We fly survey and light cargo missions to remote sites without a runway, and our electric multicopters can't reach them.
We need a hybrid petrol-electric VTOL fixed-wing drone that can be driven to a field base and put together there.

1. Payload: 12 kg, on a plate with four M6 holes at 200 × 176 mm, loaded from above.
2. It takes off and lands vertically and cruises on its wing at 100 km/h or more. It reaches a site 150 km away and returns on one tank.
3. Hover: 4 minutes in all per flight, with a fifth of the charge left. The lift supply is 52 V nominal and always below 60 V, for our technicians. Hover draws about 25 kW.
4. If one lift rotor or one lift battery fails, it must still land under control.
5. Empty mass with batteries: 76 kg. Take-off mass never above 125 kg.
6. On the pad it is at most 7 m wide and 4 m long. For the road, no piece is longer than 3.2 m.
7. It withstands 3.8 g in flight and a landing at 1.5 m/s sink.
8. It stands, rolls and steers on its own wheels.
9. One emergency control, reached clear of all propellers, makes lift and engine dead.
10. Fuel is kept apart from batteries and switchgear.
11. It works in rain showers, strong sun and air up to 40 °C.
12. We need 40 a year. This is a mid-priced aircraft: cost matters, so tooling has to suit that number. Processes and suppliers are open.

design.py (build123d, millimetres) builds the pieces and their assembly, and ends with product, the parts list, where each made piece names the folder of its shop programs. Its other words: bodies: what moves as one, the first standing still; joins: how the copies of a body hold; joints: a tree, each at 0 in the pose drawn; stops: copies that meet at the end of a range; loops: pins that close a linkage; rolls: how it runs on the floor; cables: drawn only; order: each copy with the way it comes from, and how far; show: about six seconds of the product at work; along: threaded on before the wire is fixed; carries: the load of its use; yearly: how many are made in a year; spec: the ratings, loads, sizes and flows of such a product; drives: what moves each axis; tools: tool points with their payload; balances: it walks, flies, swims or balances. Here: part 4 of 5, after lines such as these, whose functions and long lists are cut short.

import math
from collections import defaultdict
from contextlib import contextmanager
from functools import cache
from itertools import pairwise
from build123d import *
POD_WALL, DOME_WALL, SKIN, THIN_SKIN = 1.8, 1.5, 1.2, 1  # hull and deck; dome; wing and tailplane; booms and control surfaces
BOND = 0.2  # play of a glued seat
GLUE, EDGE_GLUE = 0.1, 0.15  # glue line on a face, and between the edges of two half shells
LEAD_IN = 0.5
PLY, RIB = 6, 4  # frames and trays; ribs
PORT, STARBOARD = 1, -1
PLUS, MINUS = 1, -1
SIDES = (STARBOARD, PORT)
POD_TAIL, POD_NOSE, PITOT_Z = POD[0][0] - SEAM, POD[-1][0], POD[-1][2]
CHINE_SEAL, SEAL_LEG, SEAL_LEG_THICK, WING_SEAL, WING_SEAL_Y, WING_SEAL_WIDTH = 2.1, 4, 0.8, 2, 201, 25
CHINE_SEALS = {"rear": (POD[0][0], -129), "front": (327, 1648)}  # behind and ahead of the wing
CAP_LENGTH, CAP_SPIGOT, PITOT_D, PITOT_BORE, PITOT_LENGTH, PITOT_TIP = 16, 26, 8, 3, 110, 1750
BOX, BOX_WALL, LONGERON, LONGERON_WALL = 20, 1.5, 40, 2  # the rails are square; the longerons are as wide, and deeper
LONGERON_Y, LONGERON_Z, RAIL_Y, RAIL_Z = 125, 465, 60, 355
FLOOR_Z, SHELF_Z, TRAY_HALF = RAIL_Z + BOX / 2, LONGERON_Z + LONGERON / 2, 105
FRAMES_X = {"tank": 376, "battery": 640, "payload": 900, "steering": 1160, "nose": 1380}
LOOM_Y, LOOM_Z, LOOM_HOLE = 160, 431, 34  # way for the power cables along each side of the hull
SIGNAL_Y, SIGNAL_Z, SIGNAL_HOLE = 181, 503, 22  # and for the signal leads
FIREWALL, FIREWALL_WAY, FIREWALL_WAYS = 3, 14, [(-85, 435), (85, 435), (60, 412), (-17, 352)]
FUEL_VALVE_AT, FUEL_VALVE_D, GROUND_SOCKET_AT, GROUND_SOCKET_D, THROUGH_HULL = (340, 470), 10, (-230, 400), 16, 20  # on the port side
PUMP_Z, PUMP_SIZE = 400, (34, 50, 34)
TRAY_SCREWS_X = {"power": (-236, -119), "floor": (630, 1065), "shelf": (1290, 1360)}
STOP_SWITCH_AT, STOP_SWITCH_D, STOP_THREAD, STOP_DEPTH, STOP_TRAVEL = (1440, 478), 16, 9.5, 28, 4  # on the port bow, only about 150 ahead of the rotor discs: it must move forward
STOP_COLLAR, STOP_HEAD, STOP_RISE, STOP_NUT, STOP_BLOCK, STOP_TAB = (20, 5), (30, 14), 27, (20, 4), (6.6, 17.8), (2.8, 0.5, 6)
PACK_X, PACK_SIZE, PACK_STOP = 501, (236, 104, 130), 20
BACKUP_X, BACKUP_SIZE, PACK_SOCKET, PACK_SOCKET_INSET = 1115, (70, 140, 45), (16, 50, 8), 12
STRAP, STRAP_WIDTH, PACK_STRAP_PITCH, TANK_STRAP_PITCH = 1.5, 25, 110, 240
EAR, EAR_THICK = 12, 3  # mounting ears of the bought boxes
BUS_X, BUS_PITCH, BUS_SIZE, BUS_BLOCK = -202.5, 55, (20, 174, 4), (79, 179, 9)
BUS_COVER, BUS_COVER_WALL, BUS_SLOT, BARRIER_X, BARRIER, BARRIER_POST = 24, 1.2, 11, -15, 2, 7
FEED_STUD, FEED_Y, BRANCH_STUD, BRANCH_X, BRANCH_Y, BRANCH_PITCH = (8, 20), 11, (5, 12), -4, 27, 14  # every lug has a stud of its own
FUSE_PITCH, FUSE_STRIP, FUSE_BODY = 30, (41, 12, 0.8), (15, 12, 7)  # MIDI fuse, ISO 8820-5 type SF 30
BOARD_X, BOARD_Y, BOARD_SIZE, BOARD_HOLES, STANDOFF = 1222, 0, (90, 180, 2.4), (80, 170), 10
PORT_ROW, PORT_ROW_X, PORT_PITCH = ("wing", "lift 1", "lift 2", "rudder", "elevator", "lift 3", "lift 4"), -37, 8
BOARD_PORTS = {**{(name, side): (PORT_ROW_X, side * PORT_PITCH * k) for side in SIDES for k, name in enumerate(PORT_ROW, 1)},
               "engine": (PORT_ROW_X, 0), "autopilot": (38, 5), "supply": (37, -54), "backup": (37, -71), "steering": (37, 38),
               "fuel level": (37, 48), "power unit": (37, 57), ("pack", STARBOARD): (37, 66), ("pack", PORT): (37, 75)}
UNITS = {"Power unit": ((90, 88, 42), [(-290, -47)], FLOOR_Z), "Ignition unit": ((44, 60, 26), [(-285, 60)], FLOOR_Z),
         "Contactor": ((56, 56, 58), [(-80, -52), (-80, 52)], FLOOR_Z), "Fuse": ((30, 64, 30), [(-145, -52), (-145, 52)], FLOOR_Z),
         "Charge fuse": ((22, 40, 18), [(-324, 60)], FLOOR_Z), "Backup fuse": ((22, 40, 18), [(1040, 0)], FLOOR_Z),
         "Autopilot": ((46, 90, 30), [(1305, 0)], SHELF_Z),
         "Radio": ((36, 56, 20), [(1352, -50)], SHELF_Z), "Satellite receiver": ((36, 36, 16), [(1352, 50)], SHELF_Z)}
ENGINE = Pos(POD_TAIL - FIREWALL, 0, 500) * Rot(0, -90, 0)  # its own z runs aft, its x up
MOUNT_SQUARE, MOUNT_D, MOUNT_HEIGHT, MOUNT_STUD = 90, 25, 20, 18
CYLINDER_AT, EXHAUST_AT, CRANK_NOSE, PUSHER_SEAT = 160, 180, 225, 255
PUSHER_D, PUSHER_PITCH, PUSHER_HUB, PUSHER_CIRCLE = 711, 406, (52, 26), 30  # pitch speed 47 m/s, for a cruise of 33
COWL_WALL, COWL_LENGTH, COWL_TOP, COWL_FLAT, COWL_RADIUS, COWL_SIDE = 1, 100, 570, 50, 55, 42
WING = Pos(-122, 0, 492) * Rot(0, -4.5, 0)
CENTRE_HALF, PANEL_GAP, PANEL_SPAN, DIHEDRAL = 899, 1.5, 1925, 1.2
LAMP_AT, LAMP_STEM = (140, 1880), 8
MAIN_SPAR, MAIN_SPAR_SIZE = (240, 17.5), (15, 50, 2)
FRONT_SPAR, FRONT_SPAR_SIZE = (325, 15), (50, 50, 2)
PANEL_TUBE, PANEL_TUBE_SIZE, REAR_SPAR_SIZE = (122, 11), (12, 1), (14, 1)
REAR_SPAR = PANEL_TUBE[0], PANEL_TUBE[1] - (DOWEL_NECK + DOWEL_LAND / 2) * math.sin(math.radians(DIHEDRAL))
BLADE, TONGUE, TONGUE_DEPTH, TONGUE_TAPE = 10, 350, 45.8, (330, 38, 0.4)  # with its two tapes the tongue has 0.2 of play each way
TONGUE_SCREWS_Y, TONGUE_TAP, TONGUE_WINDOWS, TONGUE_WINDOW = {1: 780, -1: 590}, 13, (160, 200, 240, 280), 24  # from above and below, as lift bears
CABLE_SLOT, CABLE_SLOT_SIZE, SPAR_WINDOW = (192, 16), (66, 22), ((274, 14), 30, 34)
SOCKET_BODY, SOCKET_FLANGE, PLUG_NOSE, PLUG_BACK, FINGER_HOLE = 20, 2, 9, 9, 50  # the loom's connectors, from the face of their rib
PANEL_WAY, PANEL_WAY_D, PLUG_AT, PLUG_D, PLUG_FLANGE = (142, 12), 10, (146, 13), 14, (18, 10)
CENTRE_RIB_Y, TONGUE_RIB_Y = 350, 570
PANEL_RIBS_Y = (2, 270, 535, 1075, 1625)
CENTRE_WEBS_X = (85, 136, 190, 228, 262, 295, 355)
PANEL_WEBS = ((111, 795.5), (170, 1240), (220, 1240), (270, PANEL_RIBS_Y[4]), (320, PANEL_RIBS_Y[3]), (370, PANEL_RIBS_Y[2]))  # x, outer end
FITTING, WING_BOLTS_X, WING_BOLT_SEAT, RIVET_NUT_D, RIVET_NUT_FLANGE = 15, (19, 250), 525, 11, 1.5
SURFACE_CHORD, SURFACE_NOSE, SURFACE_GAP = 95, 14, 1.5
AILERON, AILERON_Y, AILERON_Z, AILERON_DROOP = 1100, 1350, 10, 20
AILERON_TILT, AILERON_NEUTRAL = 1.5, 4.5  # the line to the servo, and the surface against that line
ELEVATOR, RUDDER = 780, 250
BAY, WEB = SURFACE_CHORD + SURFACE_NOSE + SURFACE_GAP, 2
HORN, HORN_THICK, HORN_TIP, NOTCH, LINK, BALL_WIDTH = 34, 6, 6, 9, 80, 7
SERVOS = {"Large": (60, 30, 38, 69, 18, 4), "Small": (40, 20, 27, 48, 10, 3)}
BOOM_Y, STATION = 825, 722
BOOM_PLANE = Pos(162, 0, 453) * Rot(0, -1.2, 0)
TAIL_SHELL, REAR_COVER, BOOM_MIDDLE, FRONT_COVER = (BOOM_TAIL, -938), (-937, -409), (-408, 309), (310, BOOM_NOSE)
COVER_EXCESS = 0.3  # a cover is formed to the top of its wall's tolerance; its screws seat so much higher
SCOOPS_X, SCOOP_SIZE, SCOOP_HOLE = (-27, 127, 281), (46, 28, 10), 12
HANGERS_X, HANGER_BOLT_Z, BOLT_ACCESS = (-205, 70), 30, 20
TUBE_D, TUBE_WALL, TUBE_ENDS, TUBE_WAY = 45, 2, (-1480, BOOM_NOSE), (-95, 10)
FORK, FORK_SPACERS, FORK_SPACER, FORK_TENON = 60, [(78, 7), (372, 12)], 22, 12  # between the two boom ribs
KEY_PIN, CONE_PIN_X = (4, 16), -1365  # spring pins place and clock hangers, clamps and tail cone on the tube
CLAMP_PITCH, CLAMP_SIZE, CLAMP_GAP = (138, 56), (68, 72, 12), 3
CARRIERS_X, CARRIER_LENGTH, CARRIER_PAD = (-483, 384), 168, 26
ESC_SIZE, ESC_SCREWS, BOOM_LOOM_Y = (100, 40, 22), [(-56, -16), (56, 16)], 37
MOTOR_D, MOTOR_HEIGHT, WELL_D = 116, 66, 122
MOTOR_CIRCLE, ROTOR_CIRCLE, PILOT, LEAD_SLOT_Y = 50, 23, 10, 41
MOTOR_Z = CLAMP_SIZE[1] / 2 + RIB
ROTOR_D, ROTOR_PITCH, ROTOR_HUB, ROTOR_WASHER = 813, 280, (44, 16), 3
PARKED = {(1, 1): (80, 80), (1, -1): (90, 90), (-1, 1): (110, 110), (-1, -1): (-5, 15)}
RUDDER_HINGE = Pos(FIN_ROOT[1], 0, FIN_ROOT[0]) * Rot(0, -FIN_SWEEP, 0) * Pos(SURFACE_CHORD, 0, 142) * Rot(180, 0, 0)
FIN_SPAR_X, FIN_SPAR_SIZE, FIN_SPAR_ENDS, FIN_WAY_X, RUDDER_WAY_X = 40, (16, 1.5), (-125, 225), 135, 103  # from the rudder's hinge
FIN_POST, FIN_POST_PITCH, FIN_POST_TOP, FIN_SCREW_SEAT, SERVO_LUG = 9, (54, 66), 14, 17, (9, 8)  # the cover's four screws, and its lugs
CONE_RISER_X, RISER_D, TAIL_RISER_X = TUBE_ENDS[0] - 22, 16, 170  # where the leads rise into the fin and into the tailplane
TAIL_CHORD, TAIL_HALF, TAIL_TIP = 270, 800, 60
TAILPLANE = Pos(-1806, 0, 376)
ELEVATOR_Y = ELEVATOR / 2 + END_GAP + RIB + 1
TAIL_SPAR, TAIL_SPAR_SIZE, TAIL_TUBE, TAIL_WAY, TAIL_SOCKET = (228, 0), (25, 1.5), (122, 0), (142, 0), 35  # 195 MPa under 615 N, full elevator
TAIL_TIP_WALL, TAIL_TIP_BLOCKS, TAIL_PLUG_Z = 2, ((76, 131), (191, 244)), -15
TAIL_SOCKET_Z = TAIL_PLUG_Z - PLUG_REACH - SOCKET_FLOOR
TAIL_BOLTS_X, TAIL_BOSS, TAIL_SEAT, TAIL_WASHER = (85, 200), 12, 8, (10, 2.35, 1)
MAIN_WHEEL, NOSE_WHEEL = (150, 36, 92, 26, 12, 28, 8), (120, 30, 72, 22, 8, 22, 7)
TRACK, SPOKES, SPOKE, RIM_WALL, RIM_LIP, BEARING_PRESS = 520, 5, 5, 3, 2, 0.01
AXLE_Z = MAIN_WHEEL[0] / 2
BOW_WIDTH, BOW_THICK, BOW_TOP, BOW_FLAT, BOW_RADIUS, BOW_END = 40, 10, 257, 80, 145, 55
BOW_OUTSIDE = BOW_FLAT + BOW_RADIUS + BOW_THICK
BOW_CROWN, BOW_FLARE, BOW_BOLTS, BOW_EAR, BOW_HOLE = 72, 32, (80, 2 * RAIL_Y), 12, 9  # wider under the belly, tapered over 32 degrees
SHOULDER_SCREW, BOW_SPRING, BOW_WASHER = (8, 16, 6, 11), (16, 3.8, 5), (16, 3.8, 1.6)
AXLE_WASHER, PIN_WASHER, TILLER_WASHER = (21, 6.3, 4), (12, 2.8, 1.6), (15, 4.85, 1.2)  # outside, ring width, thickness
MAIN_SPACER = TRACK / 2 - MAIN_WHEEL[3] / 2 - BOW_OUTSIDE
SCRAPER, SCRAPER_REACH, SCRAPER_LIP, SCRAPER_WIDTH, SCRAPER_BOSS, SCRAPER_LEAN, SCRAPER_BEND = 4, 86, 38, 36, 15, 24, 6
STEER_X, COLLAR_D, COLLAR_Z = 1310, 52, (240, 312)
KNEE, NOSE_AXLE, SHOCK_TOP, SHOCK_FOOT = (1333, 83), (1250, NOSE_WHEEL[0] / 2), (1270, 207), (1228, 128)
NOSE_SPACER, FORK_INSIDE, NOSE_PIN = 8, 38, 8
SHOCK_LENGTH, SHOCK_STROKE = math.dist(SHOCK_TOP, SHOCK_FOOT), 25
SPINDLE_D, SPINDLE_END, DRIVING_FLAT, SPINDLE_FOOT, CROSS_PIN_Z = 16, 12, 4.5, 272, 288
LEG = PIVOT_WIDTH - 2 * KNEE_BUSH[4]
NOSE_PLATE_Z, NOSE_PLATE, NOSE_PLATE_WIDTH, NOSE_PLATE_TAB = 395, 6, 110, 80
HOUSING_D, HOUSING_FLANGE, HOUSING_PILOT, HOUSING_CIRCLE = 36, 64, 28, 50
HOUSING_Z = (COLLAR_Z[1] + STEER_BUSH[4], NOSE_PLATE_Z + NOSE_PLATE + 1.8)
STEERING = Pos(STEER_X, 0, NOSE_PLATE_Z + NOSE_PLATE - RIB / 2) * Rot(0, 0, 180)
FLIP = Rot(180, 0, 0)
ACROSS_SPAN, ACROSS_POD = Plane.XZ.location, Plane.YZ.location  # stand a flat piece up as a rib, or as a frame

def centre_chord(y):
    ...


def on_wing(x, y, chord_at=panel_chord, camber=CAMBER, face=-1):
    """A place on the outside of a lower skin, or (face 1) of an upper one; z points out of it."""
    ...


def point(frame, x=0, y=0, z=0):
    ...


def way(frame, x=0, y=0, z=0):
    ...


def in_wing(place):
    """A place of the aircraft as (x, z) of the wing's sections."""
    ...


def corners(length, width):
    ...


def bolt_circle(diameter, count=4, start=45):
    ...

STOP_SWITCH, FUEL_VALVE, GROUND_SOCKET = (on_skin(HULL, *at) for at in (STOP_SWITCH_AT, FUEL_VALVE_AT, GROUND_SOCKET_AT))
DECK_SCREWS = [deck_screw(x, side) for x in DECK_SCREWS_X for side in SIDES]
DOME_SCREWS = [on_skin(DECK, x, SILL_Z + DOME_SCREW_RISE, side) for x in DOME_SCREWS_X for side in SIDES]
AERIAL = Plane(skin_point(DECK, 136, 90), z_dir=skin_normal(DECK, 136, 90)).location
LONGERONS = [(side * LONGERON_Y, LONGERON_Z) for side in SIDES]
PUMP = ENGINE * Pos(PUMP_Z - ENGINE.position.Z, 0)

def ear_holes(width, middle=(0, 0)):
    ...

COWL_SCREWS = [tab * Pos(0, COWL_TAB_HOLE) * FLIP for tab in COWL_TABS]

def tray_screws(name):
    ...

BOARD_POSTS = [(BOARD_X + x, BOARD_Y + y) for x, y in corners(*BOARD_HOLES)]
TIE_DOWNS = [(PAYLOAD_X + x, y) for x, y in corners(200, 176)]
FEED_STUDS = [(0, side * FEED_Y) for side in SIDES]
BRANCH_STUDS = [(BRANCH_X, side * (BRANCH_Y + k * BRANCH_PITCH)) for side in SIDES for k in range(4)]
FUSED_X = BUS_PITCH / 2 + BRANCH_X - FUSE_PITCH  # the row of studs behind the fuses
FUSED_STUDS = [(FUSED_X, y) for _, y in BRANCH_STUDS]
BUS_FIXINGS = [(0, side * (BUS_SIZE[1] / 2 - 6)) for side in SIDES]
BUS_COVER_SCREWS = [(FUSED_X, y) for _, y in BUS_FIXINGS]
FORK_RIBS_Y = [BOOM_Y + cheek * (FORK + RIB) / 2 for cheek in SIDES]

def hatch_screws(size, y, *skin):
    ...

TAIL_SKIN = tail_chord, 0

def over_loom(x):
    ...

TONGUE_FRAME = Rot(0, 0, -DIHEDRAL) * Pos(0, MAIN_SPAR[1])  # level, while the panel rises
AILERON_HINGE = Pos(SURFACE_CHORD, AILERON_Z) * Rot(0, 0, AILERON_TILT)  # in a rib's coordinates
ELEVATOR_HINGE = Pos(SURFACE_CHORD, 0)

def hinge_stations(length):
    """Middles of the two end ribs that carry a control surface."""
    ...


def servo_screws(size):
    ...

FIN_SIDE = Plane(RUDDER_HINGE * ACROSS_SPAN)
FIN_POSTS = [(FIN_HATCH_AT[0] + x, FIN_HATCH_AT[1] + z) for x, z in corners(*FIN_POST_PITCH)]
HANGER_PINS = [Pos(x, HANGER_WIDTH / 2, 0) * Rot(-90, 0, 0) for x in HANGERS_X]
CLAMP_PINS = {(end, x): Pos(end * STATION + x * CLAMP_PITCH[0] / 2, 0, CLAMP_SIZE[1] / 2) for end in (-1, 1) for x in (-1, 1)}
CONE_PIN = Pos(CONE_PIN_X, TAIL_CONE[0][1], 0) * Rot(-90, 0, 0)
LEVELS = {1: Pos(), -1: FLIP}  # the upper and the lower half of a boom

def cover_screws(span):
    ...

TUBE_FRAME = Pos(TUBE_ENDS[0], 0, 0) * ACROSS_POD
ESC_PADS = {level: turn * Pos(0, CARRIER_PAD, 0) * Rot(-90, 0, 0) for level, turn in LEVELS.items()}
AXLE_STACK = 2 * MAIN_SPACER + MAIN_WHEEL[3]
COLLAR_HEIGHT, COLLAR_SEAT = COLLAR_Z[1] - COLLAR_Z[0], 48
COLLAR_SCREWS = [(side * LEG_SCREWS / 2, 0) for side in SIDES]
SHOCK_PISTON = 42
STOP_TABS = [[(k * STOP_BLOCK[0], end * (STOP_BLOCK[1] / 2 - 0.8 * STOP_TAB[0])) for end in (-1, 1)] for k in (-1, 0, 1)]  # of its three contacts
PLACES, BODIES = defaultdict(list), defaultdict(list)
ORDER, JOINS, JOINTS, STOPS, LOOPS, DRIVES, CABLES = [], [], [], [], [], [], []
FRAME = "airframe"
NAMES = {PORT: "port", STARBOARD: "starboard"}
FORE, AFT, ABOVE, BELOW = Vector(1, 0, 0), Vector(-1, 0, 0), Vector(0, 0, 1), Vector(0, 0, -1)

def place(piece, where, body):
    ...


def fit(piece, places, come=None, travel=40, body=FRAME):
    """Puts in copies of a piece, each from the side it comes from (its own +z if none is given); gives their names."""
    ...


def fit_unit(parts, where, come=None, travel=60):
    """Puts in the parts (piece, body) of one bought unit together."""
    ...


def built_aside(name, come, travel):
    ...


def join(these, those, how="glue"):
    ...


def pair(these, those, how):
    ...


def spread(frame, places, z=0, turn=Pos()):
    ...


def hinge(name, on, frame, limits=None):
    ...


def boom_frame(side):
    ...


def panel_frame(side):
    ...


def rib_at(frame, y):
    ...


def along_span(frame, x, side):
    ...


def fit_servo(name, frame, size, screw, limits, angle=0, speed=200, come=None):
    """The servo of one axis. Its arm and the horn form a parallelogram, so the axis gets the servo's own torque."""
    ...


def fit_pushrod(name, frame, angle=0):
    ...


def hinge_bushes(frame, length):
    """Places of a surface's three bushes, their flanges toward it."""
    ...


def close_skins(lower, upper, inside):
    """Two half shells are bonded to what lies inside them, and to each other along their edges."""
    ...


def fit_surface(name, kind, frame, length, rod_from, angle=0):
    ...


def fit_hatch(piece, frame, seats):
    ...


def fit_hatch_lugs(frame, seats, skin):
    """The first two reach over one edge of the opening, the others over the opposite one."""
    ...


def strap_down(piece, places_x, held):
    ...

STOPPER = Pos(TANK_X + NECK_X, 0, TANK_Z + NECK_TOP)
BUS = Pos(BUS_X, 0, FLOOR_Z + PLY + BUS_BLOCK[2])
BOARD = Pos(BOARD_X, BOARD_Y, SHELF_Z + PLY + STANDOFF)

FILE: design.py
def build_engine():
    studs = corners(MOUNT_SQUARE, MOUNT_SQUARE)
    with built_aside("engine", AFT, 80):
        engine = fit_unit([("Engine", FRAME), ("Crankshaft", "pusher")], ENGINE)
        fit("Engine mount", spread(ENGINE, studs), FORE)
    fit("Lock nut M6", spread(ENGINE, studs, -FIREWALL, FLIP))
    fit("Cowl", Pos(), ABOVE, 150)
    fit("Button M4x10", [screw * Pos(0, 0, COWL_WALL) for screw in COWL_SCREWS])
    fit("Lock nut M4", [screw * Pos(0, 0, -FIREWALL) * FLIP for screw in COWL_SCREWS])
    hinge("pusher", FRAME, ENGINE * Pos(0, 0, CRANK_NOSE))
    DRIVES.append({"joint": "pusher", "by": engine, "rated": 14.5, "peak": 15, "speed": 7000 * 6})


def build_steering():
    body = "nose steering"
    housing = fit("Steering housing", Pos(STEER_X, 0, NOSE_PLATE_Z), BELOW, 120)
    fit("Button M4x12", spread(STEERING, bolt_circle(HOUSING_CIRCLE), RIB / 2))
    join(fit("Steering bush", [Pos(STEER_X, 0, HOUSING_Z[0]) * FLIP, Pos(STEER_X, 0, HOUSING_Z[1])]), housing, "press")
    fit("Steering spindle", Pos(STEER_X, 0, SPINDLE_FOOT) * Rot(0, 0, 180), travel=300, body=body)
    fit("Tiller", STEERING * Pos(0, 0, NOTCH - RIB), body=body)
    fit("Tiller washer", STEERING * Pos(0, 0, NOTCH), body=body)
    fit("Button M5x10", STEERING * Pos(0, 0, NOTCH + TILLER_WASHER[2]), body=body)
    fit_servo(body, STEERING, "Large", "Button M4x8", [-30, 30], speed=100)
    fit_pushrod(body, STEERING)


def tray_inserts(width, middle, z, tray_copy):
    """Presses in the inserts for a box's two ears; gives the places of its screws."""
    ears = ear_holes(width, middle)
    join(fit("Tray insert", spread(Pos(), ears, z, FLIP)), tray_copy, "press")
    return spread(Pos(), ears, z + PLY + EAR_THICK)


def fit_boxes(tray_copy, *names):
    for name in names:
        size, middles, z = UNITS[name]
        for middle in middles:
            screws = tray_inserts(size[1], middle, z, tray_copy)
            fit(name, Pos(*middle, z + PLY), travel=80)
            fit("Button M4x10", screws, travel=80)


def bus_bar(pole):
    return BUS * Pos(pole * BUS_PITCH / 2, 0)


def build_bus():
    block, thick = fit("Bus block", Pos(BUS_X, 0, FLOOR_Z + PLY)), BUS_SIZE[2]
    join(fit("Hex M5x12", spread(BUS, FUSED_STUDS, thick, FLIP), ABOVE), block)
    for bar in map(bus_bar, (MINUS, PLUS)):
        join(fit("Insert M4", spread(bar, BUS_FIXINGS)), block, "press")
        fit("Hex M8x20", spread(bar, FEED_STUDS, 0, FLIP), ABOVE)
        fit("Hex M5x12", spread(bar, BRANCH_STUDS, 0, FLIP), ABOVE)
        fit("Bus bar", bar)
        fit("Button M4x10", spread(bar, BUS_FIXINGS, thick))
        fit("Terminal nut M8", spread(bar, FEED_STUDS, thick))
    fit("Branch fuse", spread(BUS * Pos(FUSE_PITCH / 2, 0), FUSED_STUDS, thick))
    on_fuses = [*spread(BUS, FUSED_STUDS, thick + FUSE_STRIP[2]), *spread(bus_bar(PLUS), BRANCH_STUDS, thick + FUSE_STRIP[2])]
    fit("Terminal nut M5", on_fuses + spread(bus_bar(MINUS), BRANCH_STUDS, thick))
    fit("Bus cover", BUS)
    fit("Tapping screw", spread(BUS, BUS_COVER_SCREWS, BUS_COVER), travel=20)


def build_equipment():
    with built_aside("power tray", ABOVE, 300):
        power = fit("Power tray", Pos(0, 0, FLOOR_Z))
        bus_screws = tray_inserts(BUS_BLOCK[1], (BUS_X, 0), FLOOR_Z, power)
        fit_boxes(power, "Power unit", "Ignition unit", "Contactor", "Fuse", "Charge fuse")
    with built_aside("floor", ABOVE, 300):
        floor = fit("Floor", Pos(0, 0, FLOOR_Z))
        join(fit("Tie-down insert", spread(Pos(), TIE_DOWNS, FLOOR_Z, FLIP)), floor, "press")
        fit_boxes(floor, "Backup fuse")
    with built_aside("avionics", ABOVE, 200):
        shelf = fit("Avionics shelf", Pos(0, 0, SHELF_Z))
        fit("Standoff", spread(Pos(), BOARD_POSTS, SHELF_Z + PLY))
        fit("Button M3x10", spread(Pos(), BOARD_POSTS, SHELF_Z, FLIP))
        fit("Avionics board", BOARD)
        fit("Button M3x6", spread(BOARD, corners(*BOARD_HOLES), BOARD_SIZE[2]))
        fit_boxes(shelf, "Autopilot", "Radio", "Satellite receiver")
    fit("Pack stop", Pos(TRAY_SCREWS_X["floor"][0], 0, FLOOR_Z + PLY))
    fit("Cleat screw", spread(Pos(), tray_screws("floor")[:2], FLOOR_Z + 2 * PLY), travel=80)
    fit("Tray screw", spread(Pos(), tray_screws("floor")[2:] + tray_screws("power"), FLOOR_Z + PLY), travel=80)
    fit("Tray screw", spread(Pos(), tray_screws("shelf"), SHELF_Z + PLY), travel=80)
    with built_aside("bus", ABOVE, 300):
        build_bus()
    fit("Button M4x10", bus_screws, travel=80)
    packs = fit("Lift pack", [Pos(PACK_X, side * PACK_Y, FLOOR_Z + PLY) for side in SIDES], travel=250)
    strap_down("Pack strap", [PACK_X + end * PACK_STRAP_PITCH / 2 for end in (-1, 1)], packs + floor)
    backup = fit("Backup battery", Pos(BACKUP_X, 0, FLOOR_Z + PLY), travel=250)
    strap_down("Backup strap", [BACKUP_X], backup + floor)


PACK_Y = TRAY_HALF - PACK_SIZE[1] / 2


def fit_wheel(name, kind, wheel, frame, sleeve, carrier, come, travel):
    with built_aside(name, come, travel):
        hub = fit(f"{kind} hub", frame, body=name)
        for face in (frame * FLIP, frame):
            rings = fit_unit([(f"{kind} bearing outer", name), (f"{kind} bearing inner", carrier)], face * Pos(0, 0, wheel[3] / 2 - wheel[6]))
            join(rings[:1], hub, "press")
            if face is not frame:
                fit(sleeve, frame * Pos(0, 0, wheel[6] - wheel[3] / 2), body=carrier)
        join(fit(f"{kind} tyre", frame, travel=60, body=name), hub, "press")  # stretched over the rim's lips
    hinge(name, carrier, frame)

def build_main_gear():
    with built_aside("main gear", BELOW, 60):
        bow = fit("Gear bow", Pos())
        for side in SIDES:
            axle = Plane((0, side * BOW_OUTSIDE, AXLE_Z), (-side, 0, 0), (0, side, 0)).location * Rot(0, 0, side * SCRAPER_LEAN)
            join(fit("Main axle", axle, way(axle, z=-1), 100), bow, "press")
            fit("Main spacer", axle, travel=80)
            fit_wheel(f"{NAMES[side]} wheel", "Main", MAIN_WHEEL, Pos(0, side * TRACK / 2, AXLE_Z) * Rot(-90, 0, 0), "Main sleeve", FRAME, way(axle, z=1), 80)
            fit("Main spacer", axle * Pos(0, 0, MAIN_SPACER + MAIN_WHEEL[3]))
            outside = axle * Pos(0, 0, AXLE_STACK)
            fit("Tyre scraper", outside, travel=60)
            fit("Axle washer", outside * Pos(0, 0, SCRAPER))
            fit("Lock nut M8", outside * Pos(0, 0, SCRAPER + AXLE_WASHER[2]))
    screws, heads = corners(*BOW_BOLTS), BOW_TOP - SHOULDER_SCREW[1]
    fit("Bow spring", spread(Pos(), screws, heads + BOW_WASHER[2]), BELOW)  # squeezed by an eighth; they let the bow rock on the bearers
    fit("Bow washer", spread(Pos(), screws, heads), BELOW)
    fit("Shoulder screw", spread(Pos(), screws, heads, FLIP))


def build_nose_gear():
    leg_body, fork_body = "nose steering", "nose suspension"
    side_view = ACROSS_SPAN
    knee, axle, foot, top = (side_view * Pos(*p) for p in (KNEE, NOSE_AXLE, SHOCK_FOOT, SHOCK_TOP))
    down = (foot.position - top.position).normalized()
    shock = Plane(top.position, Vector(0, 1, 0).cross(down), down).location
    across, inside = way(side_view, z=1), FORK_INSIDE / 2
    with built_aside("nose gear", BELOW, 150):
        fit("Fork plate", side_view * Pos(0, 0, -inside - RIB / 2), body=fork_body)
        fit("Nose pin", [p * Pos(0, 0, -inside - RIB) for p in (knee, axle, foot)], -across, 70, fork_body)
        fit("Nose spacer", [p * Pos(0, 0, -inside) for p in (knee, axle, foot)], travel=70, body=fork_body)
        fit_wheel("nose wheel", "Nose", NOSE_WHEEL, axle * FLIP, "Nose spacer", fork_body, across, 80)
        with built_aside("nose leg", across, 80):
            leg = fit("Nose leg", side_view, body=leg_body)
            join(fit("Knee bush", [knee * turn * Pos(0, 0, LEG / 2) for turn in LEVELS.values()], body=leg_body), leg, "press")
            strut = fit_unit([("Gas strut tube", "strut swing"), ("Gas strut rod", "strut stroke")], shock, AFT)
            join(fit("Strut pin", top * Pos(0, 0, -15), body=leg_body), leg, "press")
        fit("Nose spacer", [p * Pos(0, 0, inside - NOSE_SPACER) for p in (knee, axle, foot)], body=fork_body)
        fit("Fork plate", side_view * Pos(0, 0, inside + RIB / 2), body=fork_body)
        fit("Pin washer", [p * Pos(0, 0, inside + RIB) for p in (knee, axle, foot)], body=fork_body)
        fit("Lock nut M6", [p * Pos(0, 0, inside + RIB + PIN_WASHER[2]) for p in (knee, axle, foot)], body=fork_body)
        collar = fit("Nose collar", Pos(STEER_X, 0, COLLAR_Z[0]), body=leg_body)
        fit("Cap M5x60", spread(Pos(STEER_X, 0, COLLAR_Z[0]), COLLAR_SCREWS, COLLAR_SEAT), travel=100, body=leg_body)
    join(fit("Cross pin", side_view * Pos(STEER_X, CROSS_PIN_Z, -25), travel=70, body=leg_body), collar + ["Steering spindle-1"], "press")
    hinge(fork_body, leg_body, knee * FLIP, [0, FORK_TRAVEL])  # 19 at the wheel; the strut gives way at twice the parked load
    hinge("strut swing", leg_body, top)
    JOINTS.append({"name": "strut stroke", "type": "slide", "on": "strut swing", "moves": "strut stroke", "at": point(shock, z=SHOCK_PISTON),
                   "axis": -down, "range": [0, SHOCK_STROKE]})
    LOOPS.append({"between": ["strut stroke", fork_body], "at": foot.position, "axis": across})
    STOPS.extend({"joint": fork_body, "at": end, "between": strut} for end in (0, FORK_TRAVEL))


def knee_angle(strut_length):
    upper, lower = math.dist(KNEE, SHOCK_TOP), math.dist(KNEE, SHOCK_FOOT)
    return math.degrees(math.acos((upper ** 2 + lower ** 2 - strut_length ** 2) / (2 * upper * lower)))


FORK_TRAVEL = knee_angle(SHOCK_LENGTH) - knee_angle(SHOCK_LENGTH - SHOCK_STROKE)


def loom_joint(side, where):
    """The loom's connector to the pod, on the root fitting, or to the boom, in the fork; z points to the plug."""
    y, toward = {"pod": (LONGERON_Y - FITTING / 2, -side), "boom": (BOOM_Y - FORK / 2, side)}[where]
    return WING * Pos(CABLE_SLOT[0], side * y, CABLE_SLOT[1]) * Rot(-90 * toward, 0, 0)


def fit_loom_plug(side, where, reach, window):
    """The plug comes through its window in the upper (1) or lower (-1) skin, so far from its socket."""
    joint = loom_joint(side, where)
    ORDER.append({"put": [place("Loom plug", joint, FRAME)], "path": [tuple(way(joint, z=1) * reach), tuple(way(WING, z=window) * 80)]})


def build_centre_wing():
    up, port = way(WING, z=1), Vector(0, 1, 0)
    with built_aside("centre wing", ABOVE, 150):
        fittings, spars = fit("Root fitting", rib_at(WING, -LONGERON_Y)), []
        for piece, middle in (("Main spar", MAIN_SPAR), ("Front spar", FRONT_SPAR), ("Rear spar", REAR_SPAR)):
            spars += fit(piece, rib_at(WING, CENTRE_HALF) * Pos(*middle), port, 900)
        fittings += fit("Root fitting", rib_at(WING, LONGERON_Y), port, 900)
        ribs, webs = list(fittings), defaultdict(list)
        for side, fitting in zip(SIDES, fittings):
            out, fork = port * side, []
            crossed = fit("Centre rib", rib_at(WING, side * CENTRE_RIB_Y), out, 600) + fit("Tongue rib", rib_at(WING, side * TONGUE_RIB_Y), out, 400)
            join(fit("Edge trim", rib_at(WING, side * TONGUE_RIB_Y) * Pos(*CABLE_SLOT)), crossed[-1:], "snap")
            for y in FORK_RIBS_Y:
                if fork:
                    spacers = fit("Fork spacer", [WING * Pos(x, side * BOOM_Y, z) for x, z in FORK_SPACERS], out)
                fork += fit("Boom rib", rib_at(WING, side * y), out, 150)
                join(fit("Rib grommet", rib_at(WING, side * y) * Pos(*PLUG_AT, -RIB / 2)), fork[-1:], "snap")
            join(spacers, fork)
            pair(fit("Loom socket", [loom_joint(side, where) for where in ("pod", "boom")], travel=25), [fitting, fork[0]], "glue")
            ribs += crossed + fork + fit("End rib", rib_at(WING, side * (CENTRE_HALF - RIB / 2)), out)
            socket = WING * Pos(PLUG_AT[0], side * (CENTRE_HALF - RIB), PLUG_AT[1]) * Rot(-90 * side, 0, 0)
            join(fit("Wing socket", socket, -out, 10), ribs[-1:])
            for k, x in enumerate(CENTRE_WEBS_X, 1):
                web = fit(f"Centre web {k}", along_span(WING, x, side), up, 80)
                join(web, crossed)
                webs[over_loom(x)] += web
        join(ribs, spars)
        bottom, top = fit("Centre bottom skin", WING, -up, 80), fit("Centre top skin", WING, up, 80)
        close_skins(bottom, top, ribs + webs[False])
        join(top, webs[True])
        tapes = fit("Wing seal", [rib_at(WING, side * WING_SEAL_Y) for side in SIDES])
        ORDER[-1] = {"put": tapes, "in_place": "wound"}
        join(tapes, bottom + top)
    fit("Cap M8x55", [Pos(x, y, WING_BOLT_SEAT) for x in WING_BOLTS_X for y, _ in LONGERONS], travel=120)
    for side in SIDES:
        fit_loom_plug(side, "pod", 40, 1)


def build_panel(side):
    frame, title = panel_frame(side), NAMES[side].title()
    out, up, aileron = way(frame, y=side), way(frame, z=1), f"{NAMES[side]} aileron"
    axis, droop = rib_at(frame, side * AILERON_Y) * AILERON_HINGE, AILERON_NEUTRAL + AILERON_DROOP
    bushes = hinge_bushes(axis, AILERON)[::-side]
    inner, outer = (AILERON_Y + z for z in hinge_stations(AILERON))
    hinged = {inner: "Inner hinge rib", AILERON_Y: "Aileron servo rib", outer: "Outer hinge rib"}
    plain = {y: f"Panel rib {k}" for k, y in enumerate(PANEL_RIBS_Y, 1)}
    with built_aside(f"{NAMES[side]} wing", Vector(0, side, 0), TONGUE + 50):
        spars, ribs = fit("Panel spar", along_span(frame, MAIN_SPAR[0], side)), []
        tongue = along_span(frame, MAIN_SPAR[0], side) * TONGUE_FRAME * Pos(-TONGUE / 2, 0)
        join(fit("Tongue tape", [tongue * turn * Pos(0, 0, BLADE / 2) for turn in LEVELS.values()]), spars)
        for y, piece in sorted({**plain, **hinged}.items()):
            ribs += fit(piece, rib_at(frame, side * y), out, PANEL_SPAN + 20 - y)
            if y in hinged:
                join(fit("Hinge bush", bushes.pop(0), travel=15), ribs[-1:], "press")
                join(fit("Rib grommet", rib_at(frame, side * y) * Pos(*PANEL_WAY, -RIB / 2)), ribs[-1:], "snap")
        tube = frame * Pos(PANEL_TUBE[0], 0, PANEL_TUBE[1]) * Rot(-90 * side, 0, 0)
        spars += fit("Panel tube", tube, travel=2000)
        join(fit("Panel dowel", tube * FLIP), spars[-1:])
        join(ribs, spars)
        join(fit("Wing plug", frame * Pos(PLUG_AT[0], side * RIB, PLUG_AT[1]) * Rot(90 * side, 0, 0), out), ribs[:1])
        fit_servo(aileron, axis, "Large", "Button M4x8", [-2 * AILERON_DROOP, 0], droop)
        for piece in ("Inner aileron web", "Outer aileron web"):
            ribs += fit(piece, along_span(frame, BAY + WEB / 2, side), up, 60)
        for k, (x, _) in enumerate(PANEL_WEBS, 1):
            ribs += fit(f"Panel web {k}", along_span(frame, x, side), up, 80)
        with built_aside(f"{NAMES[side]} bottom skin", -up, 80):
            bottom, seats = fit(f"{title} bottom skin", frame), hatch_screws("Large", side * AILERON_Y)
            fit_hatch_lugs(frame, seats, bottom)
            join(fit(f"{title} lamp", lamp_place(side)), bottom)
        top = fit(f"{title} top skin", frame, up, 80)
        close_skins(bottom, top, ribs)
        join(fit(f"{title} winglet", frame * Pos(0, side * (PANEL_SPAN + GLUE), 0), out), bottom + top + spars)
        fit_hatch(f"{title} servo cover", frame, seats)
        fit_surface(aileron, "Aileron", axis, AILERON, -out, droop)
        fit_pushrod(aileron, axis, droop)
    fit("Button M5x12", [WING * Pos(MAIN_SPAR[0], side * y, MAIN_SPAR[1]) * LEVELS[face] * Pos(0, 0, MAIN_SPAR_SIZE[1] / 2) for face, y in TONGUE_SCREWS_Y.items()])


def lamp_place(side):
    return panel_frame(side) * on_wing(LAMP_AT[0], side * LAMP_AT[1]) * Pos(0, 0, GLUE)


def fit_key_pin(head, held):
    """Driven in to a little under the surface."""
    join(fit("Key pin", head * Pos(0, 0, -KEY_PIN[1] - LEAD_IN), travel=25), held, "press")


def fit_lift_station(side, end, tube):
    boom = boom_frame(side)
    station = boom * Pos(end * STATION, 0, 0)
    clamps = []
    for x in (-end, end):
        clamps += fit("Motor clamp", station * Pos(x * CLAMP_PITCH[0] / 2, 0, 0) * Rot(0, 0, 90 - 90 * x) * ACROSS_POD, way(station, x=end), 900)
        fit_key_pin(boom * CLAMP_PINS[end, x], clamps[-1:] + tube)
    for level, turn in LEVELS.items():
        name, base = rotor_name(side, end, level), station * turn * Pos(0, 0, MOTOR_Z)
        with built_aside(f"{name} motor", way(base, z=1), 40):
            fit("Motor plate", base * Pos(0, 0, -RIB))
            motor = fit_unit([("Lift motor stator", FRAME), ("Lift motor bell", name)], base)
            PLACES["Lift motor bell"][-1] = base * Rot(0, 0, level * PARKED[end, level][side > 0])
            fit("Button M5x10", spread(base, bolt_circle(MOTOR_CIRCLE), -RIB, FLIP))
        hinge(name, FRAME, Pos(point(base, z=25)) * Rot(*boom.orientation))
        DRIVES.append({"joint": name, "by": motor, "rated": 7, "peak": 13, "speed": 5100 * 6})
    fit("Cap M5x90", spread(station, corners(*CLAMP_PITCH), MOTOR_Z), travel=160)
    fit("Lock nut M5", spread(station, corners(*CLAMP_PITCH), -MOTOR_Z, FLIP), travel=80)
    join(clamps, tube, "clamp")


def rotor_name(side, end, level):
    return f"{NAMES[side]} {'front' if end > 0 else 'rear'} {'upper' if level > 0 else 'lower'} rotor"


def rotor_hand(side, end, level):
    """1 if it turns anticlockwise from above: the two of a pair oppose each other, and diagonal rotors are alike."""
    return -side * end * level


ROTORS = [(side, end, level) for side in SIDES for end in (1, -1) for level in LEVELS]


def build_fin(side, cone):
    boom, rudder = boom_frame(side), f"{NAMES[side]} rudder"
    axis = boom * RUDDER_HINGE
    up = way(axis, z=-1)
    spar = fit("Fin spar", axis * Pos(FIN_SPAR_X, 0, FIN_SPAR_ENDS[0]), up, 100)
    with built_aside(f"{NAMES[side]} fin", up, 350):
        fin = fit("Fin", boom)
        join(fit("Fin corner", boom, way(boom, x=-1)), fin)
        join(fit("Insert M5", [boom * TAILPLANE * Pos(x, 0, -TAIL_SEAT) for x in TAIL_BOLTS_X]), fin, "press")
        join(fit("Hinge bush", hinge_bushes(axis, RUDDER), travel=15), fin, "press")
        join(fit("Tail socket", boom * TAILPLANE * Pos(TAIL_RISER_X, 0, TAIL_SOCKET_Z)), fin)
        with built_aside(f"{rudder} cover", way(axis, y=-1), 50):
            cover = fit("Fin cover", boom)
            join(fit("Insert M3", spread(axis, servo_screws("Small"), RIB / 2)), cover, "press")
            fit_servo(rudder, axis, "Small", "Button M3x8", [-25, 25], come=way(axis, y=1))
        fit("Tapping screw", spread(boom * FIN_SIDE.location, FIN_POSTS, FIN_SCREW_SEAT), travel=20)
        fit_surface(rudder, "Rudder", axis, RUDDER, up)
        fit_pushrod(rudder, axis)
    join(spar, cone + fin)
    join(cone, fin)


def build_boom(side):
    boom = boom_frame(side)
    fore, up = way(boom, x=1), way(boom, z=1)
    fit_loom_plug(side, "boom", 25, -1)  # from the boom, which waits on a trestle just under the wing
    with built_aside(f"{NAMES[side]} boom", -up, 100):
        tube = fit("Boom tube", boom * TUBE_FRAME)
        join(fit("Rib grommet", boom * Pos(TUBE_WAY[0], 0, TUBE_D / 2 - RIB)), tube, "snap")
        carriers = []
        for end, hanger_x, pin, carrier_x in zip((-1, 1), HANGERS_X, HANGER_PINS, CARRIERS_X):
            hanger = fit("Boom hanger", boom * Pos(hanger_x, 0, 0) * ACROSS_POD, fore * end, 1400)
            join(hanger, tube)
            fit_key_pin(boom * pin, hanger + tube)
            carriers += fit("Controller carrier", boom * Pos(carrier_x, 0, 0) * Rot(0, 90 - 90 * end, 0), fore * end, 1200)
            for pad in ESC_PADS.values():
                fit("Motor controller", boom * Pos(carrier_x, 0, 0) * pad)
                fit("Tapping screw", spread(boom * Pos(carrier_x, 0, 0) * pad, ESC_SCREWS, EAR_THICK))
            fit_lift_station(side, end, tube)
        rings = fit("Tail former", boom, -fore, 600) + fit("Tail ring", boom, -fore, 180)
        cone = fit("Tail cone", boom, -fore, 180)
        fit_key_pin(boom * CONE_PIN, cone + tube)
        join(carriers + rings + cone + fit("Boom nose", boom, fore), tube)
        belly = fit("Boom belly", boom, -up, 150)
        close_skins(belly, fit("Boom top", boom, up, 150), carriers)
        close_skins(fit("Boom tail shell", boom * FLIP), fit("Boom tail shell", boom), rings)
        join(fit("Air scoop", [boom * Pos(x, 0, 0) for x in SCOOPS_X], -up), belly)
        build_fin(side, cone)
    for cheek in SIDES:
        fit("Button M8x20", [boom * Pos(x, cheek * (FORK / 2 + RIB), HANGER_BOLT_Z) * Rot(-90 * cheek, 0, 0) for x in HANGERS_X], travel=60)
    join(fit("Blanking grommet", WING * on_wing(CABLE_SLOT[0], side * BOOM_Y, centre_chord, face=1)), ["Centre top skin-1"], "snap")
    for piece, span in (("Rear boom cover", REAR_COVER), ("Front boom cover", FRONT_COVER)):
        for turn in LEVELS.values():
            fit(piece, boom * turn, travel=130)
            fit("Tapping screw", [boom * turn * seat * Pos(0, 0, COVER_EXCESS) for seat in cover_screws(span)], travel=20)


def build_tailplane():
    frame, port = BOOM_PLANE * TAILPLANE, Vector(0, 1, 0)
    up, end = way(frame, z=1), rib_at(frame, TAIL_HALF + TAIL_SOCKET)
    axes = {side: rib_at(frame, side * ELEVATOR_Y) * ELEVATOR_HINGE for side in SIDES}
    with built_aside("tailplane", up, 80):
        spars, ribs = fit("Tail spar", end * Pos(*TAIL_SPAR)), []
        for side, axis in axes.items():
            inner, outer = hinge_stations(ELEVATOR)
            for y, bush in zip((inner, 0, outer), hinge_bushes(axis, ELEVATOR)[::-side]):
                ribs += fit("Tail rib" if y else "Tail servo rib", rib_at(frame, side * (ELEVATOR_Y + y)), port * side, 900)
                join(fit("Hinge bush", bush, travel=15), ribs[-1:], "press")
                if y != inner:
                    join(fit("Rib grommet", rib_at(frame, side * (ELEVATOR_Y + y)) * Pos(*TAIL_WAY, -RIB / 2)), ribs[-1:], "snap")
            fit_servo(f"{NAMES[side]} elevator", axis, "Small", "Button M3x8", [-25, 25])
        spars += fit("Tail tube", end * Pos(*TAIL_TUBE), port, 1750)
        join(spars, ribs)
        starts = [(side, ELEVATOR_Y + y) for side in SIDES for y in (hinge_stations(ELEVATOR)[0], 0)]
        ribs += fit("Tail web", [along_span(frame * Pos(0, side * y, 0), BAY + WEB / 2, side) for side, y in starts], up, 60)
        hatches, seats = {side: frame * Pos(0, side * ELEVATOR_Y, 0) for side in SIDES}, hatch_screws("Small", 0, *TAIL_SKIN)
        with built_aside("tail bottom skin", -up, 60):
            bottom = fit("Tail bottom skin", frame)
            for hatch in hatches.values():
                fit_hatch_lugs(hatch, seats, bottom)
        close_skins(bottom, fit("Tail top skin", frame, up, 60), ribs)
        for side, axis in axes.items():
            with built_aside(f"{NAMES[side]} tail tip", port * side, 60):
                tip = fit(f"{NAMES[side].title()} tail tip", frame * Pos(0, side * (TAIL_HALF + BOND), 0))
                join(fit("Tail plug", frame * Pos(TAIL_RISER_X, side * BOOM_Y, TAIL_PLUG_Z) * FLIP, up, 14), tip)
            join(tip, spars)
            fit_hatch("Tail servo cover", hatches[side], seats)
            fit_surface(f"{NAMES[side]} elevator", "Elevator", axis, ELEVATOR, port * side)
            fit_pushrod(f"{NAMES[side]} elevator", axis)
    bolts = [frame * Pos(x, side * BOOM_Y, TAIL_SEAT) for x in TAIL_BOLTS_X for side in SIDES]
    fit("Tail washer", bolts)
    fit("Cap M5x25", [bolt * Pos(0, 0, TAIL_WASHER[2]) for bolt in bolts], travel=60)


def close_pod():
    for span in CHINE_SEALS:
        for side in SIDES:
            join(fit(f"{NAMES[side].title()} {span} chine seal", Pos(), ABOVE), ["Hull-1"])
    with built_aside("deck", ABOVE, 250):
        deck = fit("Deck", Pos())
        join(fit("Dome seal", Pos()) + fit("Coaming", Pos()), deck)
        join(fit("Aerial", AERIAL * Pos(0, 0, GLUE)), deck)
        for screw, piece in zip(DOME_SCREWS, 2 * ["Rear dome lug"] + 2 * ["Front dome lug"]):
            seat = screw * Pos(0, 0, -DOME_WALL - GLUE)
            lug = fit(piece, seat, ABOVE)
            join(lug, deck)
            join(fit("Insert M4", seat), lug, "press")
    fit("Button M4x8", DECK_SCREWS)
    fit("Dome", Pos(), ABOVE, 150)
    fit("Button M4x8", DOME_SCREWS)


def fit_propellers():
    for side, end, level in ROTORS:
        name = rotor_name(side, end, level)
        seat = boom_frame(side) * Pos(end * STATION, 0, 0) * LEVELS[level] * Pos(0, 0, MOTOR_Z + MOTOR_HEIGHT) * Rot(0, 0, level * PARKED[end, level][side > 0])
        fit("Right hand propeller" if rotor_hand(side, end, level) > 0 else "Left hand propeller", seat, body=name)
        fit("Rotor washer", seat * Pos(0, 0, ROTOR_HUB[1]), body=name)
        fit("Cap M4x25", spread(seat, bolt_circle(ROTOR_CIRCLE), ROTOR_HUB[1] + ROTOR_WASHER), body=name)
    seat = ENGINE * Pos(0, 0, PUSHER_SEAT) * Rot(0, 0, 90)
    PLACES["Crankshaft"][0] = ENGINE * Rot(0, 0, 90)
    fit("Pusher propeller", seat, body="pusher")
    fit("Pusher washer", seat * Pos(0, 0, PUSHER_HUB[1]), body="pusher")
    fit("Cap M5x40", spread(seat, bolt_circle(PUSHER_CIRCLE, 6), PUSHER_HUB[1] + ROTOR_WASHER), travel=60, body="pusher")


# ---------------------------------------------------------------- harness
# Leads are drawn to their sockets and studs, without their plugs, ring lugs and lacing
def cable(d, colour, *corners_, sheath="silicone"):
    """A lead of diameter d through its corners, each rounded to a little over three diameters."""
    points = [Vector(p) for p in corners_]
    ways = [(b - a).normalized() for a, b in zip(points, points[1:])]
    route = [(points[0], ways[0])]
    for corner, before, after in zip(points[1:], ways, ways[1:]):
        turn = before.get_angle(after)
        if turn > 0.05:
            reach = 3.3 * d * math.tan(math.radians(max(turn, 20) / 2))
            route += [(corner - before * reach, before), (corner + after * reach, after)]
    route.append((points[-1], ways[-1]))
    CABLES.append({"d": d, "finish": f"{colour} {sheath}", "through": [[FRAME, p, along] for p, along in route]})


CORES = {"red": Vector(1, -1, 0), "black": Vector(0, 1, -1), "white": Vector(-1, 0, 1)}  # supply, return and signal, and how each lies in its lead


def servo_lead(*corners_, cores=3):
    """Cores of 0.35 mm2 side by side, which part to their own terminals at both ends; a lamp or pump has no signal core."""
    points = [Vector(p) for p in corners_]
    for colour, lie in list(CORES.items())[:cores]:
        apart = [lie * 0.93] * len(points)
        for end, inner in ((0, 1), (-1, -2)):
            along = (points[inner] - points[end]).normalized()
            apart[end] = (lie - along * lie.dot(along)).normalized() * 2.5
        cable(1.3, colour, *[p + shift for p, shift in zip(points, apart)])


def jumper(d, colour, start, end, z):
    """A lead that rises from one socket to the height z and drops into another."""
    cable(d, colour, start, (start.X, start.Y, z), (end.X, end.Y, z), end)


def socket_of(name, y=0, copy=0):
    size, middles, z = UNITS[name]
    return Vector(middles[copy][0], middles[copy][1] + y, z + PLY + size[2])


def feed_stud(pole, side):
    return point(bus_bar(pole), 0, side * FEED_Y, FEED_STUD[1])


def branch_stud(pole, side, number):
    """A controller's stud: on the minus bar, or behind its fuse."""
    y = side * (BRANCH_Y + (number - 1) * BRANCH_PITCH)
    return point(BUS, FUSED_X, y, BUS_SIZE[2] + BRANCH_STUD[1]) if pole == PLUS else point(bus_bar(MINUS), BRANCH_X, y, BRANCH_STUD[1])


def board_port(name):
    return point(BOARD, *BOARD_PORTS[name], BOARD_SIZE[2])


def at_height(start, z):
    return Vector(start.X, start.Y, z)


POLES = {PLUS: "red", MINUS: "black"}
POWER_RUN_Z, SIGNAL_RUN_Z, UNDER_LONGERON_Z = 600, 585, 438
POWER_LEVEL, SIGNAL_LEVEL = 12, 22  # of the two rows of leads in the wing's cable slots


def pack_terminal(x, y, size, across):
    return Vector(x + size[0] / 2 - PACK_SOCKET_INSET, y + across, FLOOR_Z + PLY + size[2] + PACK_SOCKET[2])


def loom_pin(side, where, lane, level, z):
    """Where the lead in one lane and level of the cable slots meets the back of a plug (z above 0) or of its socket."""
    return point(loom_joint(side, where), z=z) + way(WING, x=1) * (lane - CABLE_SLOT[0]) + way(WING, z=1) * (level - CABLE_SLOT[1])


def into_wing(side, lane, level, y, start, run_z):
    """Over the wing and down through its top, to the pod's plug."""
    entry = point(WING, lane, side * y, level)
    return [start, at_height(start, start.Z + 30), Vector(start.X, side * y, run_z), at_height(entry, run_z), entry, loom_pin(side, "pod", lane, level, PLUG_BACK)]


def along_wing(side, lane, level):
    """From socket to socket; it is laid before the wing is closed."""
    return [loom_pin(side, where, lane, level, -SOCKET_BODY) for where in ("pod", "boom")]


def along_hull(side, k, start):
    """Lead number k from the avionics shelf aft through the frames, so that the hatch stays clear for packs and payload."""
    y, z, over = side * (SIGNAL_Y + 4.5 * (k % 3 - 1)), SIGNAL_Z + 4.5 * (k // 3 - 1), 570 - 3.5 * k
    front, back = FRAMES_X["steering"] - 20 - 4.5 * (k // 3), FRAMES_X["tank"] - 28 + 4.5 * (k // 3)
    return [start, at_height(start, over), Vector(front, y, over), Vector(front, y, z), Vector(back, y, z)]


def from_board(side, name, lane, level):
    k = PORT_ROW.index(name)
    *run, last = along_hull(side, k, board_port((name, side)))
    return run + into_wing(side, lane, level, 58 + 4 * k, last, SIGNAL_RUN_Z)


def into_boom(side, lane, level, y, z):
    """From the boom's plug down through its window, to the height z over its axis."""
    over = point(WING, lane, side * BOOM_Y + y, level)
    x = (boom_frame(side).inverse() * Pos(over)).position.X
    return x, [loom_pin(side, "boom", lane, level, PLUG_BACK), over, point(boom_frame(side), x, y, z)]


def to_controller(side, end, level, lane, wing_z, z):
    boom, carrier = boom_frame(side), CARRIERS_X[end > 0]
    x, path = into_boom(side, lane, wing_z, 10 * side + 4 * level, 29)
    y = level * BOOM_LOOM_Y
    return [*path, point(boom, x + 40 * end, y, 19), point(boom, x + 75 * end, y, z), point(boom, carrier - end * ESC_SIZE[0] / 2, y, z)]


def lane_of(k):
    return CABLE_SLOT[0] + 7.5 * (k - 3.5)


def wire_lift_drives():
    for side, end, level in ROTORS:
        boom, carrier, number = boom_frame(side), CARRIERS_X[end > 0], 1 + (end + 1) + (level > 0)
        for pole, colour in POLES.items():
            k = 2 * number - 2 + (pole > 0)
            way_ = lane_of(k), POWER_LEVEL
            cable(6, colour, *into_wing(side, *way_, 5 + 6.3 * k, branch_stud(pole, side, number), POWER_RUN_Z))
            cable(6, colour, *along_wing(side, *way_))
            cable(6, colour, *to_controller(side, end, level, *way_, 3.5 * pole - 3))
        way_ = lane_of(PORT_ROW.index(f"lift {number}")), SIGNAL_LEVEL
        for run in (from_board(side, f"lift {number}", *way_), along_wing(side, *way_), to_controller(side, end, level, *way_, 7)):
            cable(2.5, "white", *run)
        drive, x = boom * LEVELS[level], end * STATION
        for phase in (-1, 0, 1):
            z, leaves, rises = 6.5 * phase, carrier + end * ESC_SIZE[0] / 2, x - 7 * phase * end
            cable(6, "orange", *[point(drive, at, LEAD_SLOT_Y, height) for at, height in ((leaves, z), (rises, z), (rises, MOTOR_Z))])


def wire_surfaces(side):
    boom, panel, tail = boom_frame(side), panel_frame(side), BOOM_PLANE * TAILPLANE
    fin, riser, back = boom * RUDDER_HINGE, tail * Pos(TAIL_RISER_X, side * BOOM_Y), PLUG_FLANGE[1]
    in_fin = {"rudder": [point(fin, RUDDER_WAY_X, 0, z) for z in (50, 12)],
              "elevator": [*[point(fin, FIN_WAY_X, 0, z) for z in (40, -50)], *[point(riser, z=TAIL_SOCKET_Z - back - z) for z in (15, 0)]]}
    for name, shift in (("rudder", -1.7), ("elevator", 1.7)):
        way_ = in_wing(BOOM_PLANE * Pos(TUBE_WAY[0] + shift, 0, 78))[0], SIGNAL_LEVEL
        servo_lead(*from_board(side, name, *way_))
        servo_lead(*along_wing(side, *way_))
        servo_lead(*into_boom(side, *way_, 0, shift)[1], *[point(boom, CONE_RISER_X - shift, 0, z) for z in (shift, 50)], *in_fin[name])
    servo_y = side * ELEVATOR_Y + 18
    servo_lead(point(riser, z=TAIL_PLUG_Z + back), point(riser, z=5), point(tail, TAIL_WAY[0], side * (TAIL_HALF + 8)), point(tail, TAIL_WAY[0], servo_y),
               point(tail, SURFACE_CHORD + LINK - SERVOS["Small"][0] / 4, servo_y))
    way_ = lane_of(0), SIGNAL_LEVEL
    servo_lead(*from_board(side, "wing", *way_))
    servo_lead(along_wing(side, *way_)[0], point(WING, way_[0], side * (TONGUE_RIB_Y + 30), SIGNAL_LEVEL),
               *[point(WING, PLUG_AT[0], side * y, PLUG_AT[1]) for y in (FORK_RIBS_Y[0] - 60, FORK_RIBS_Y[1] + 10, CENTRE_HALF - RIB - back)])
    x, z, servo_y = *PANEL_WAY, side * AILERON_Y + 25
    for shift, cores, last in ((1.7, 3, [point(panel, x + 1.7, servo_y, z), point(panel, SURFACE_CHORD + LINK - SERVOS["Large"][0] / 4, servo_y, z)]),
                               (-1.7, 2, [point(panel, LAMP_AT[0], side * LAMP_AT[1], z), point(lamp_place(side), z=-4)])):
        start = [point(panel, PLUG_AT[0] + shift, side * y, PLUG_AT[1]) for y in (RIB + back, 60)]
        servo_lead(*start, point(panel, x + shift, side * 200, z), *last, cores=cores)


def loom_front(side, across, down):
    """Where a lead leaves the last of the frames' lower holes, ahead of the payload."""
    return Vector(FRAMES_X["payload"] + 35, side * (LOOM_Y + across), LOOM_Z - down)


def forward_loom(start, side, across, down):
    """From the power tray under the longeron, and forward through the frames' lower holes."""
    end = loom_front(side, across, down)
    return [start, at_height(start, UNDER_LONGERON_Z), Vector(start.X, side * (LONGERON_Y + BOX / 2), UNDER_LONGERON_Z), Vector(start.X + 25, end.Y, end.Z), end]


def from_pack(side, terminal, across):
    """From a lift pack's socket over the longeron, and forward through the same holes."""
    start, end = pack_terminal(PACK_X, side * PACK_Y, PACK_SIZE, side * terminal), loom_front(side, across, -6)
    return [start, at_height(start, start.Z + 15), *[Vector(start.X + 14, end.Y, z) for z in (start.Z + 15, end.Z)], end]


def up_to_board(run, end, z):
    """On from the frames' lower holes, up outside the longeron and over to the board."""
    return [*run, Vector(BACKUP_X - 60, run[-1].Y, z), at_height(end, z), end]


def wire_supplies():
    for copy, side in enumerate(SIDES):
        for pole, target in ((PLUS, socket_of("Fuse", side * 20, copy)), (MINUS, feed_stud(MINUS, side))):
            start, x = pack_terminal(PACK_X, side * PACK_Y, PACK_SIZE, 12 * pole), FRAMES_X["tank"] + 50
            y, z, over = side * (LOOM_Y - 5.5 * pole), LOOM_Z + 4, 552 - 6 * pole * side
            turn = target.X if pole == PLUS else target.X - 20
            cable(10, POLES[pole], start, at_height(start, over), (x, y, over), (x, y, z), (turn, y, z), at_height(target, z), target)
        jumper(9, "red", socket_of("Fuse", -side * 20, copy), socket_of("Contactor", -side * 17, copy), 462)
        jumper(9, "red", socket_of("Contactor", side * 17, copy), feed_stud(PLUS, side), 475)
    # The power unit charges the lift packs from the generator or the ground socket, and starts the engine from them
    jumper(3, "red", socket_of("Power unit", 23), socket_of("Charge fuse", -12), 425)
    jumper(3, "red", socket_of("Charge fuse", 12), feed_stud(PLUS, PORT), 419)
    jumper(3, "black", socket_of("Power unit", 17), feed_stud(MINUS, STARBOARD), 425)
    battery = {pole: pack_terminal(BACKUP_X, 0, BACKUP_SIZE, 12 * pole) for pole in POLES}
    jumper(3.5, "red", battery[PLUS], socket_of("Backup fuse", 12), UNDER_LONGERON_Z + 5)
    for pole, colour in POLES.items():
        start, end = point(GROUND_SOCKET, 2.5 * pole, 0, -THROUGH_HULL), socket_of("Power unit", 2 * pole - 3)
        cable(3, colour, start, start + way(GROUND_SOCKET, z=-1) * 25, (end.X + 32, 90, 426 + 2 * pole), at_height(end, 426 + 2 * pole), end)
        # Power unit and backup battery reach the board each by leads of its own
        supply, backup = (board_port(name) + Vector(0, -2.5 * pole, 0) for name in ("supply", "backup"))
        cable(3.5, colour, *up_to_board(forward_loom(socket_of("Power unit", 2 * pole - 25), STARBOARD, 2 * pole - 3, 9), supply, 582 + 2 * pole))
        jumper(3.5, colour, socket_of("Backup fuse", -12) if pole == PLUS else battery[MINUS], backup, 532 + 2 * pole)

def wire_stop_circuit():
    """Three circuits that share only the button's head. Each contactor's coil is fed by its own pack, so that no one fault
    takes the lift away; the third contact lies in the supply of ignition and fuel pump, and enables charger and starter."""
    def to_button(run, contact, tab):
        y, end = 62 + 8 * contact + 4 * tab, point(STOP_SWITCH, *STOP_TABS[contact][tab], -STOP_DEPTH - STOP_TAB[2])
        cable(2.5, "red", *run, (1000, y, run[-1].Z), (1100, y, 455), (FRAMES_X["nose"] + 15, y, 455), end + way(STOP_SWITCH, z=-1) * 16, end)

    for copy, side in enumerate(SIDES):
        to_button(from_pack(side, 21, 3), copy, 0)
        to_button(forward_loom(socket_of("Contactor", 3 * side, copy), side, 5, 8), copy, 1)
        jumper(2.5, "black", socket_of("Contactor", -3 * side, copy), feed_stud(MINUS, side), 484)
    for tab, start in enumerate((socket_of("Power unit", 35), socket_of("Ignition unit", -20))):
        to_button(forward_loom(start, PORT, -4 * tab, 8), 2, tab)
    jumper(2.5, "black", socket_of("Power unit", 30), socket_of("Ignition unit", -14), 430)
    jumper(2.5, "red", socket_of("Ignition unit", -20), socket_of("Power unit", 12), 453)  # to the enable input


def wire_avionics():
    k = len(PORT_ROW)
    for side, lead, colour, start, end, z in ((PORT, k, "white", board_port("engine"), socket_of("Ignition unit", -8), SIGNAL_RUN_Z - 7),
                                              (PORT, k + 1, "blue", board_port("power unit"), socket_of("Power unit", -14), POWER_RUN_Z + 7),
                                              (STARBOARD, k, "black", socket_of("Radio", -15), point(AERIAL, z=-8), POWER_RUN_Z + 12),
                                              (STARBOARD, k + 1, "grey", board_port("fuel level"), point(STOPPER, z=4), POWER_RUN_Z - 5)):
        run = along_hull(side, lead, start)
        cable(3, colour, *run, at_height(run[-1], 550), (run[-1].X, side * 100, z), at_height(end, z), end)
    # The data bus: start and stop to the power unit; engine speed and heat, and each pack's cells, current and heat, to the autopilot
    jumper(3, "blue", socket_of("Power unit", 8), socket_of("Ignition unit", -24), 447)
    for side in SIDES:
        cable(3, "blue", *up_to_board(from_pack(side, 0, -3), board_port(("pack", side)), 575))
    jumper(4, "grey", board_port("autopilot"), socket_of("Autopilot", 5), 545)
    for pole, colour in POLES.items():  # the data cores are laid up with the return
        jumper(2, colour, socket_of("Autopilot", 2 * pole - 35), socket_of("Radio", 15 + 2 * pole), 540)
        jumper(2, colour, socket_of("Autopilot", 35 + 2 * pole), socket_of("Satellite receiver", 2 * pole), 540)
    start, servo = board_port("steering"), point(STEERING, LINK + 35, 0, RIB / 2 + 10)
    side_way = [(start.X + 12, 148, z) for z in (528, UNDER_LONGERON_Z)]
    servo_lead(start, at_height(start, 528), *side_way, at_height(servo, UNDER_LONGERON_Z), servo)
    end = socket_of("Autopilot", -15)
    cable(5, "white", (PITOT_TIP - PITOT_LENGTH, 0, PITOT_Z), (1560, 0, PITOT_Z), (1400, end.Y, 555), at_height(end, 555), end)  # pitot hose


def wire_engine():
    (generator_y, z), (ignition_y, _), pump_way, _ = FIREWALL_WAYS
    start, end = point(ENGINE, 0, -46, 60), socket_of("Power unit", -35)
    cable(5, "orange", start, (start.X, generator_y, start.Z), (start.X, generator_y, z), (-330, generator_y, z), at_height(end, z), end)
    for side in SIDES:
        start, plug, y = socket_of("Ignition unit", 20 + 2 * side), point(ENGINE, 0, side * 160, CYLINDER_AT + 8 * side), ignition_y + 2 * side
        cable(3.5, "black", start, at_height(start, z + 1), (-330, y, z + 1), (-385, y, z + 1), (-385, side * 140, z + 1), (plug.X + 50, side * 180, plug.Z),
              (plug.X, side * 180, plug.Z), plug)
    start, throttle = socket_of("Ignition unit", 12), point(ENGINE, z - 2.5 - ENGINE.position.Z, 12, 128)
    cable(2.5, "white", start, at_height(start, throttle.Z), (-330, ignition_y, throttle.Z), (-420, ignition_y, throttle.Z), (throttle.X, 24, throttle.Z), throttle)
    start, end = socket_of("Ignition unit"), point(PUMP, 0, 10, PUMP_SIZE[2])
    servo_lead(start, at_height(start, pump_way[1]), (end.X - 14, *pump_way), end + AFT * 14, end, cores=2)
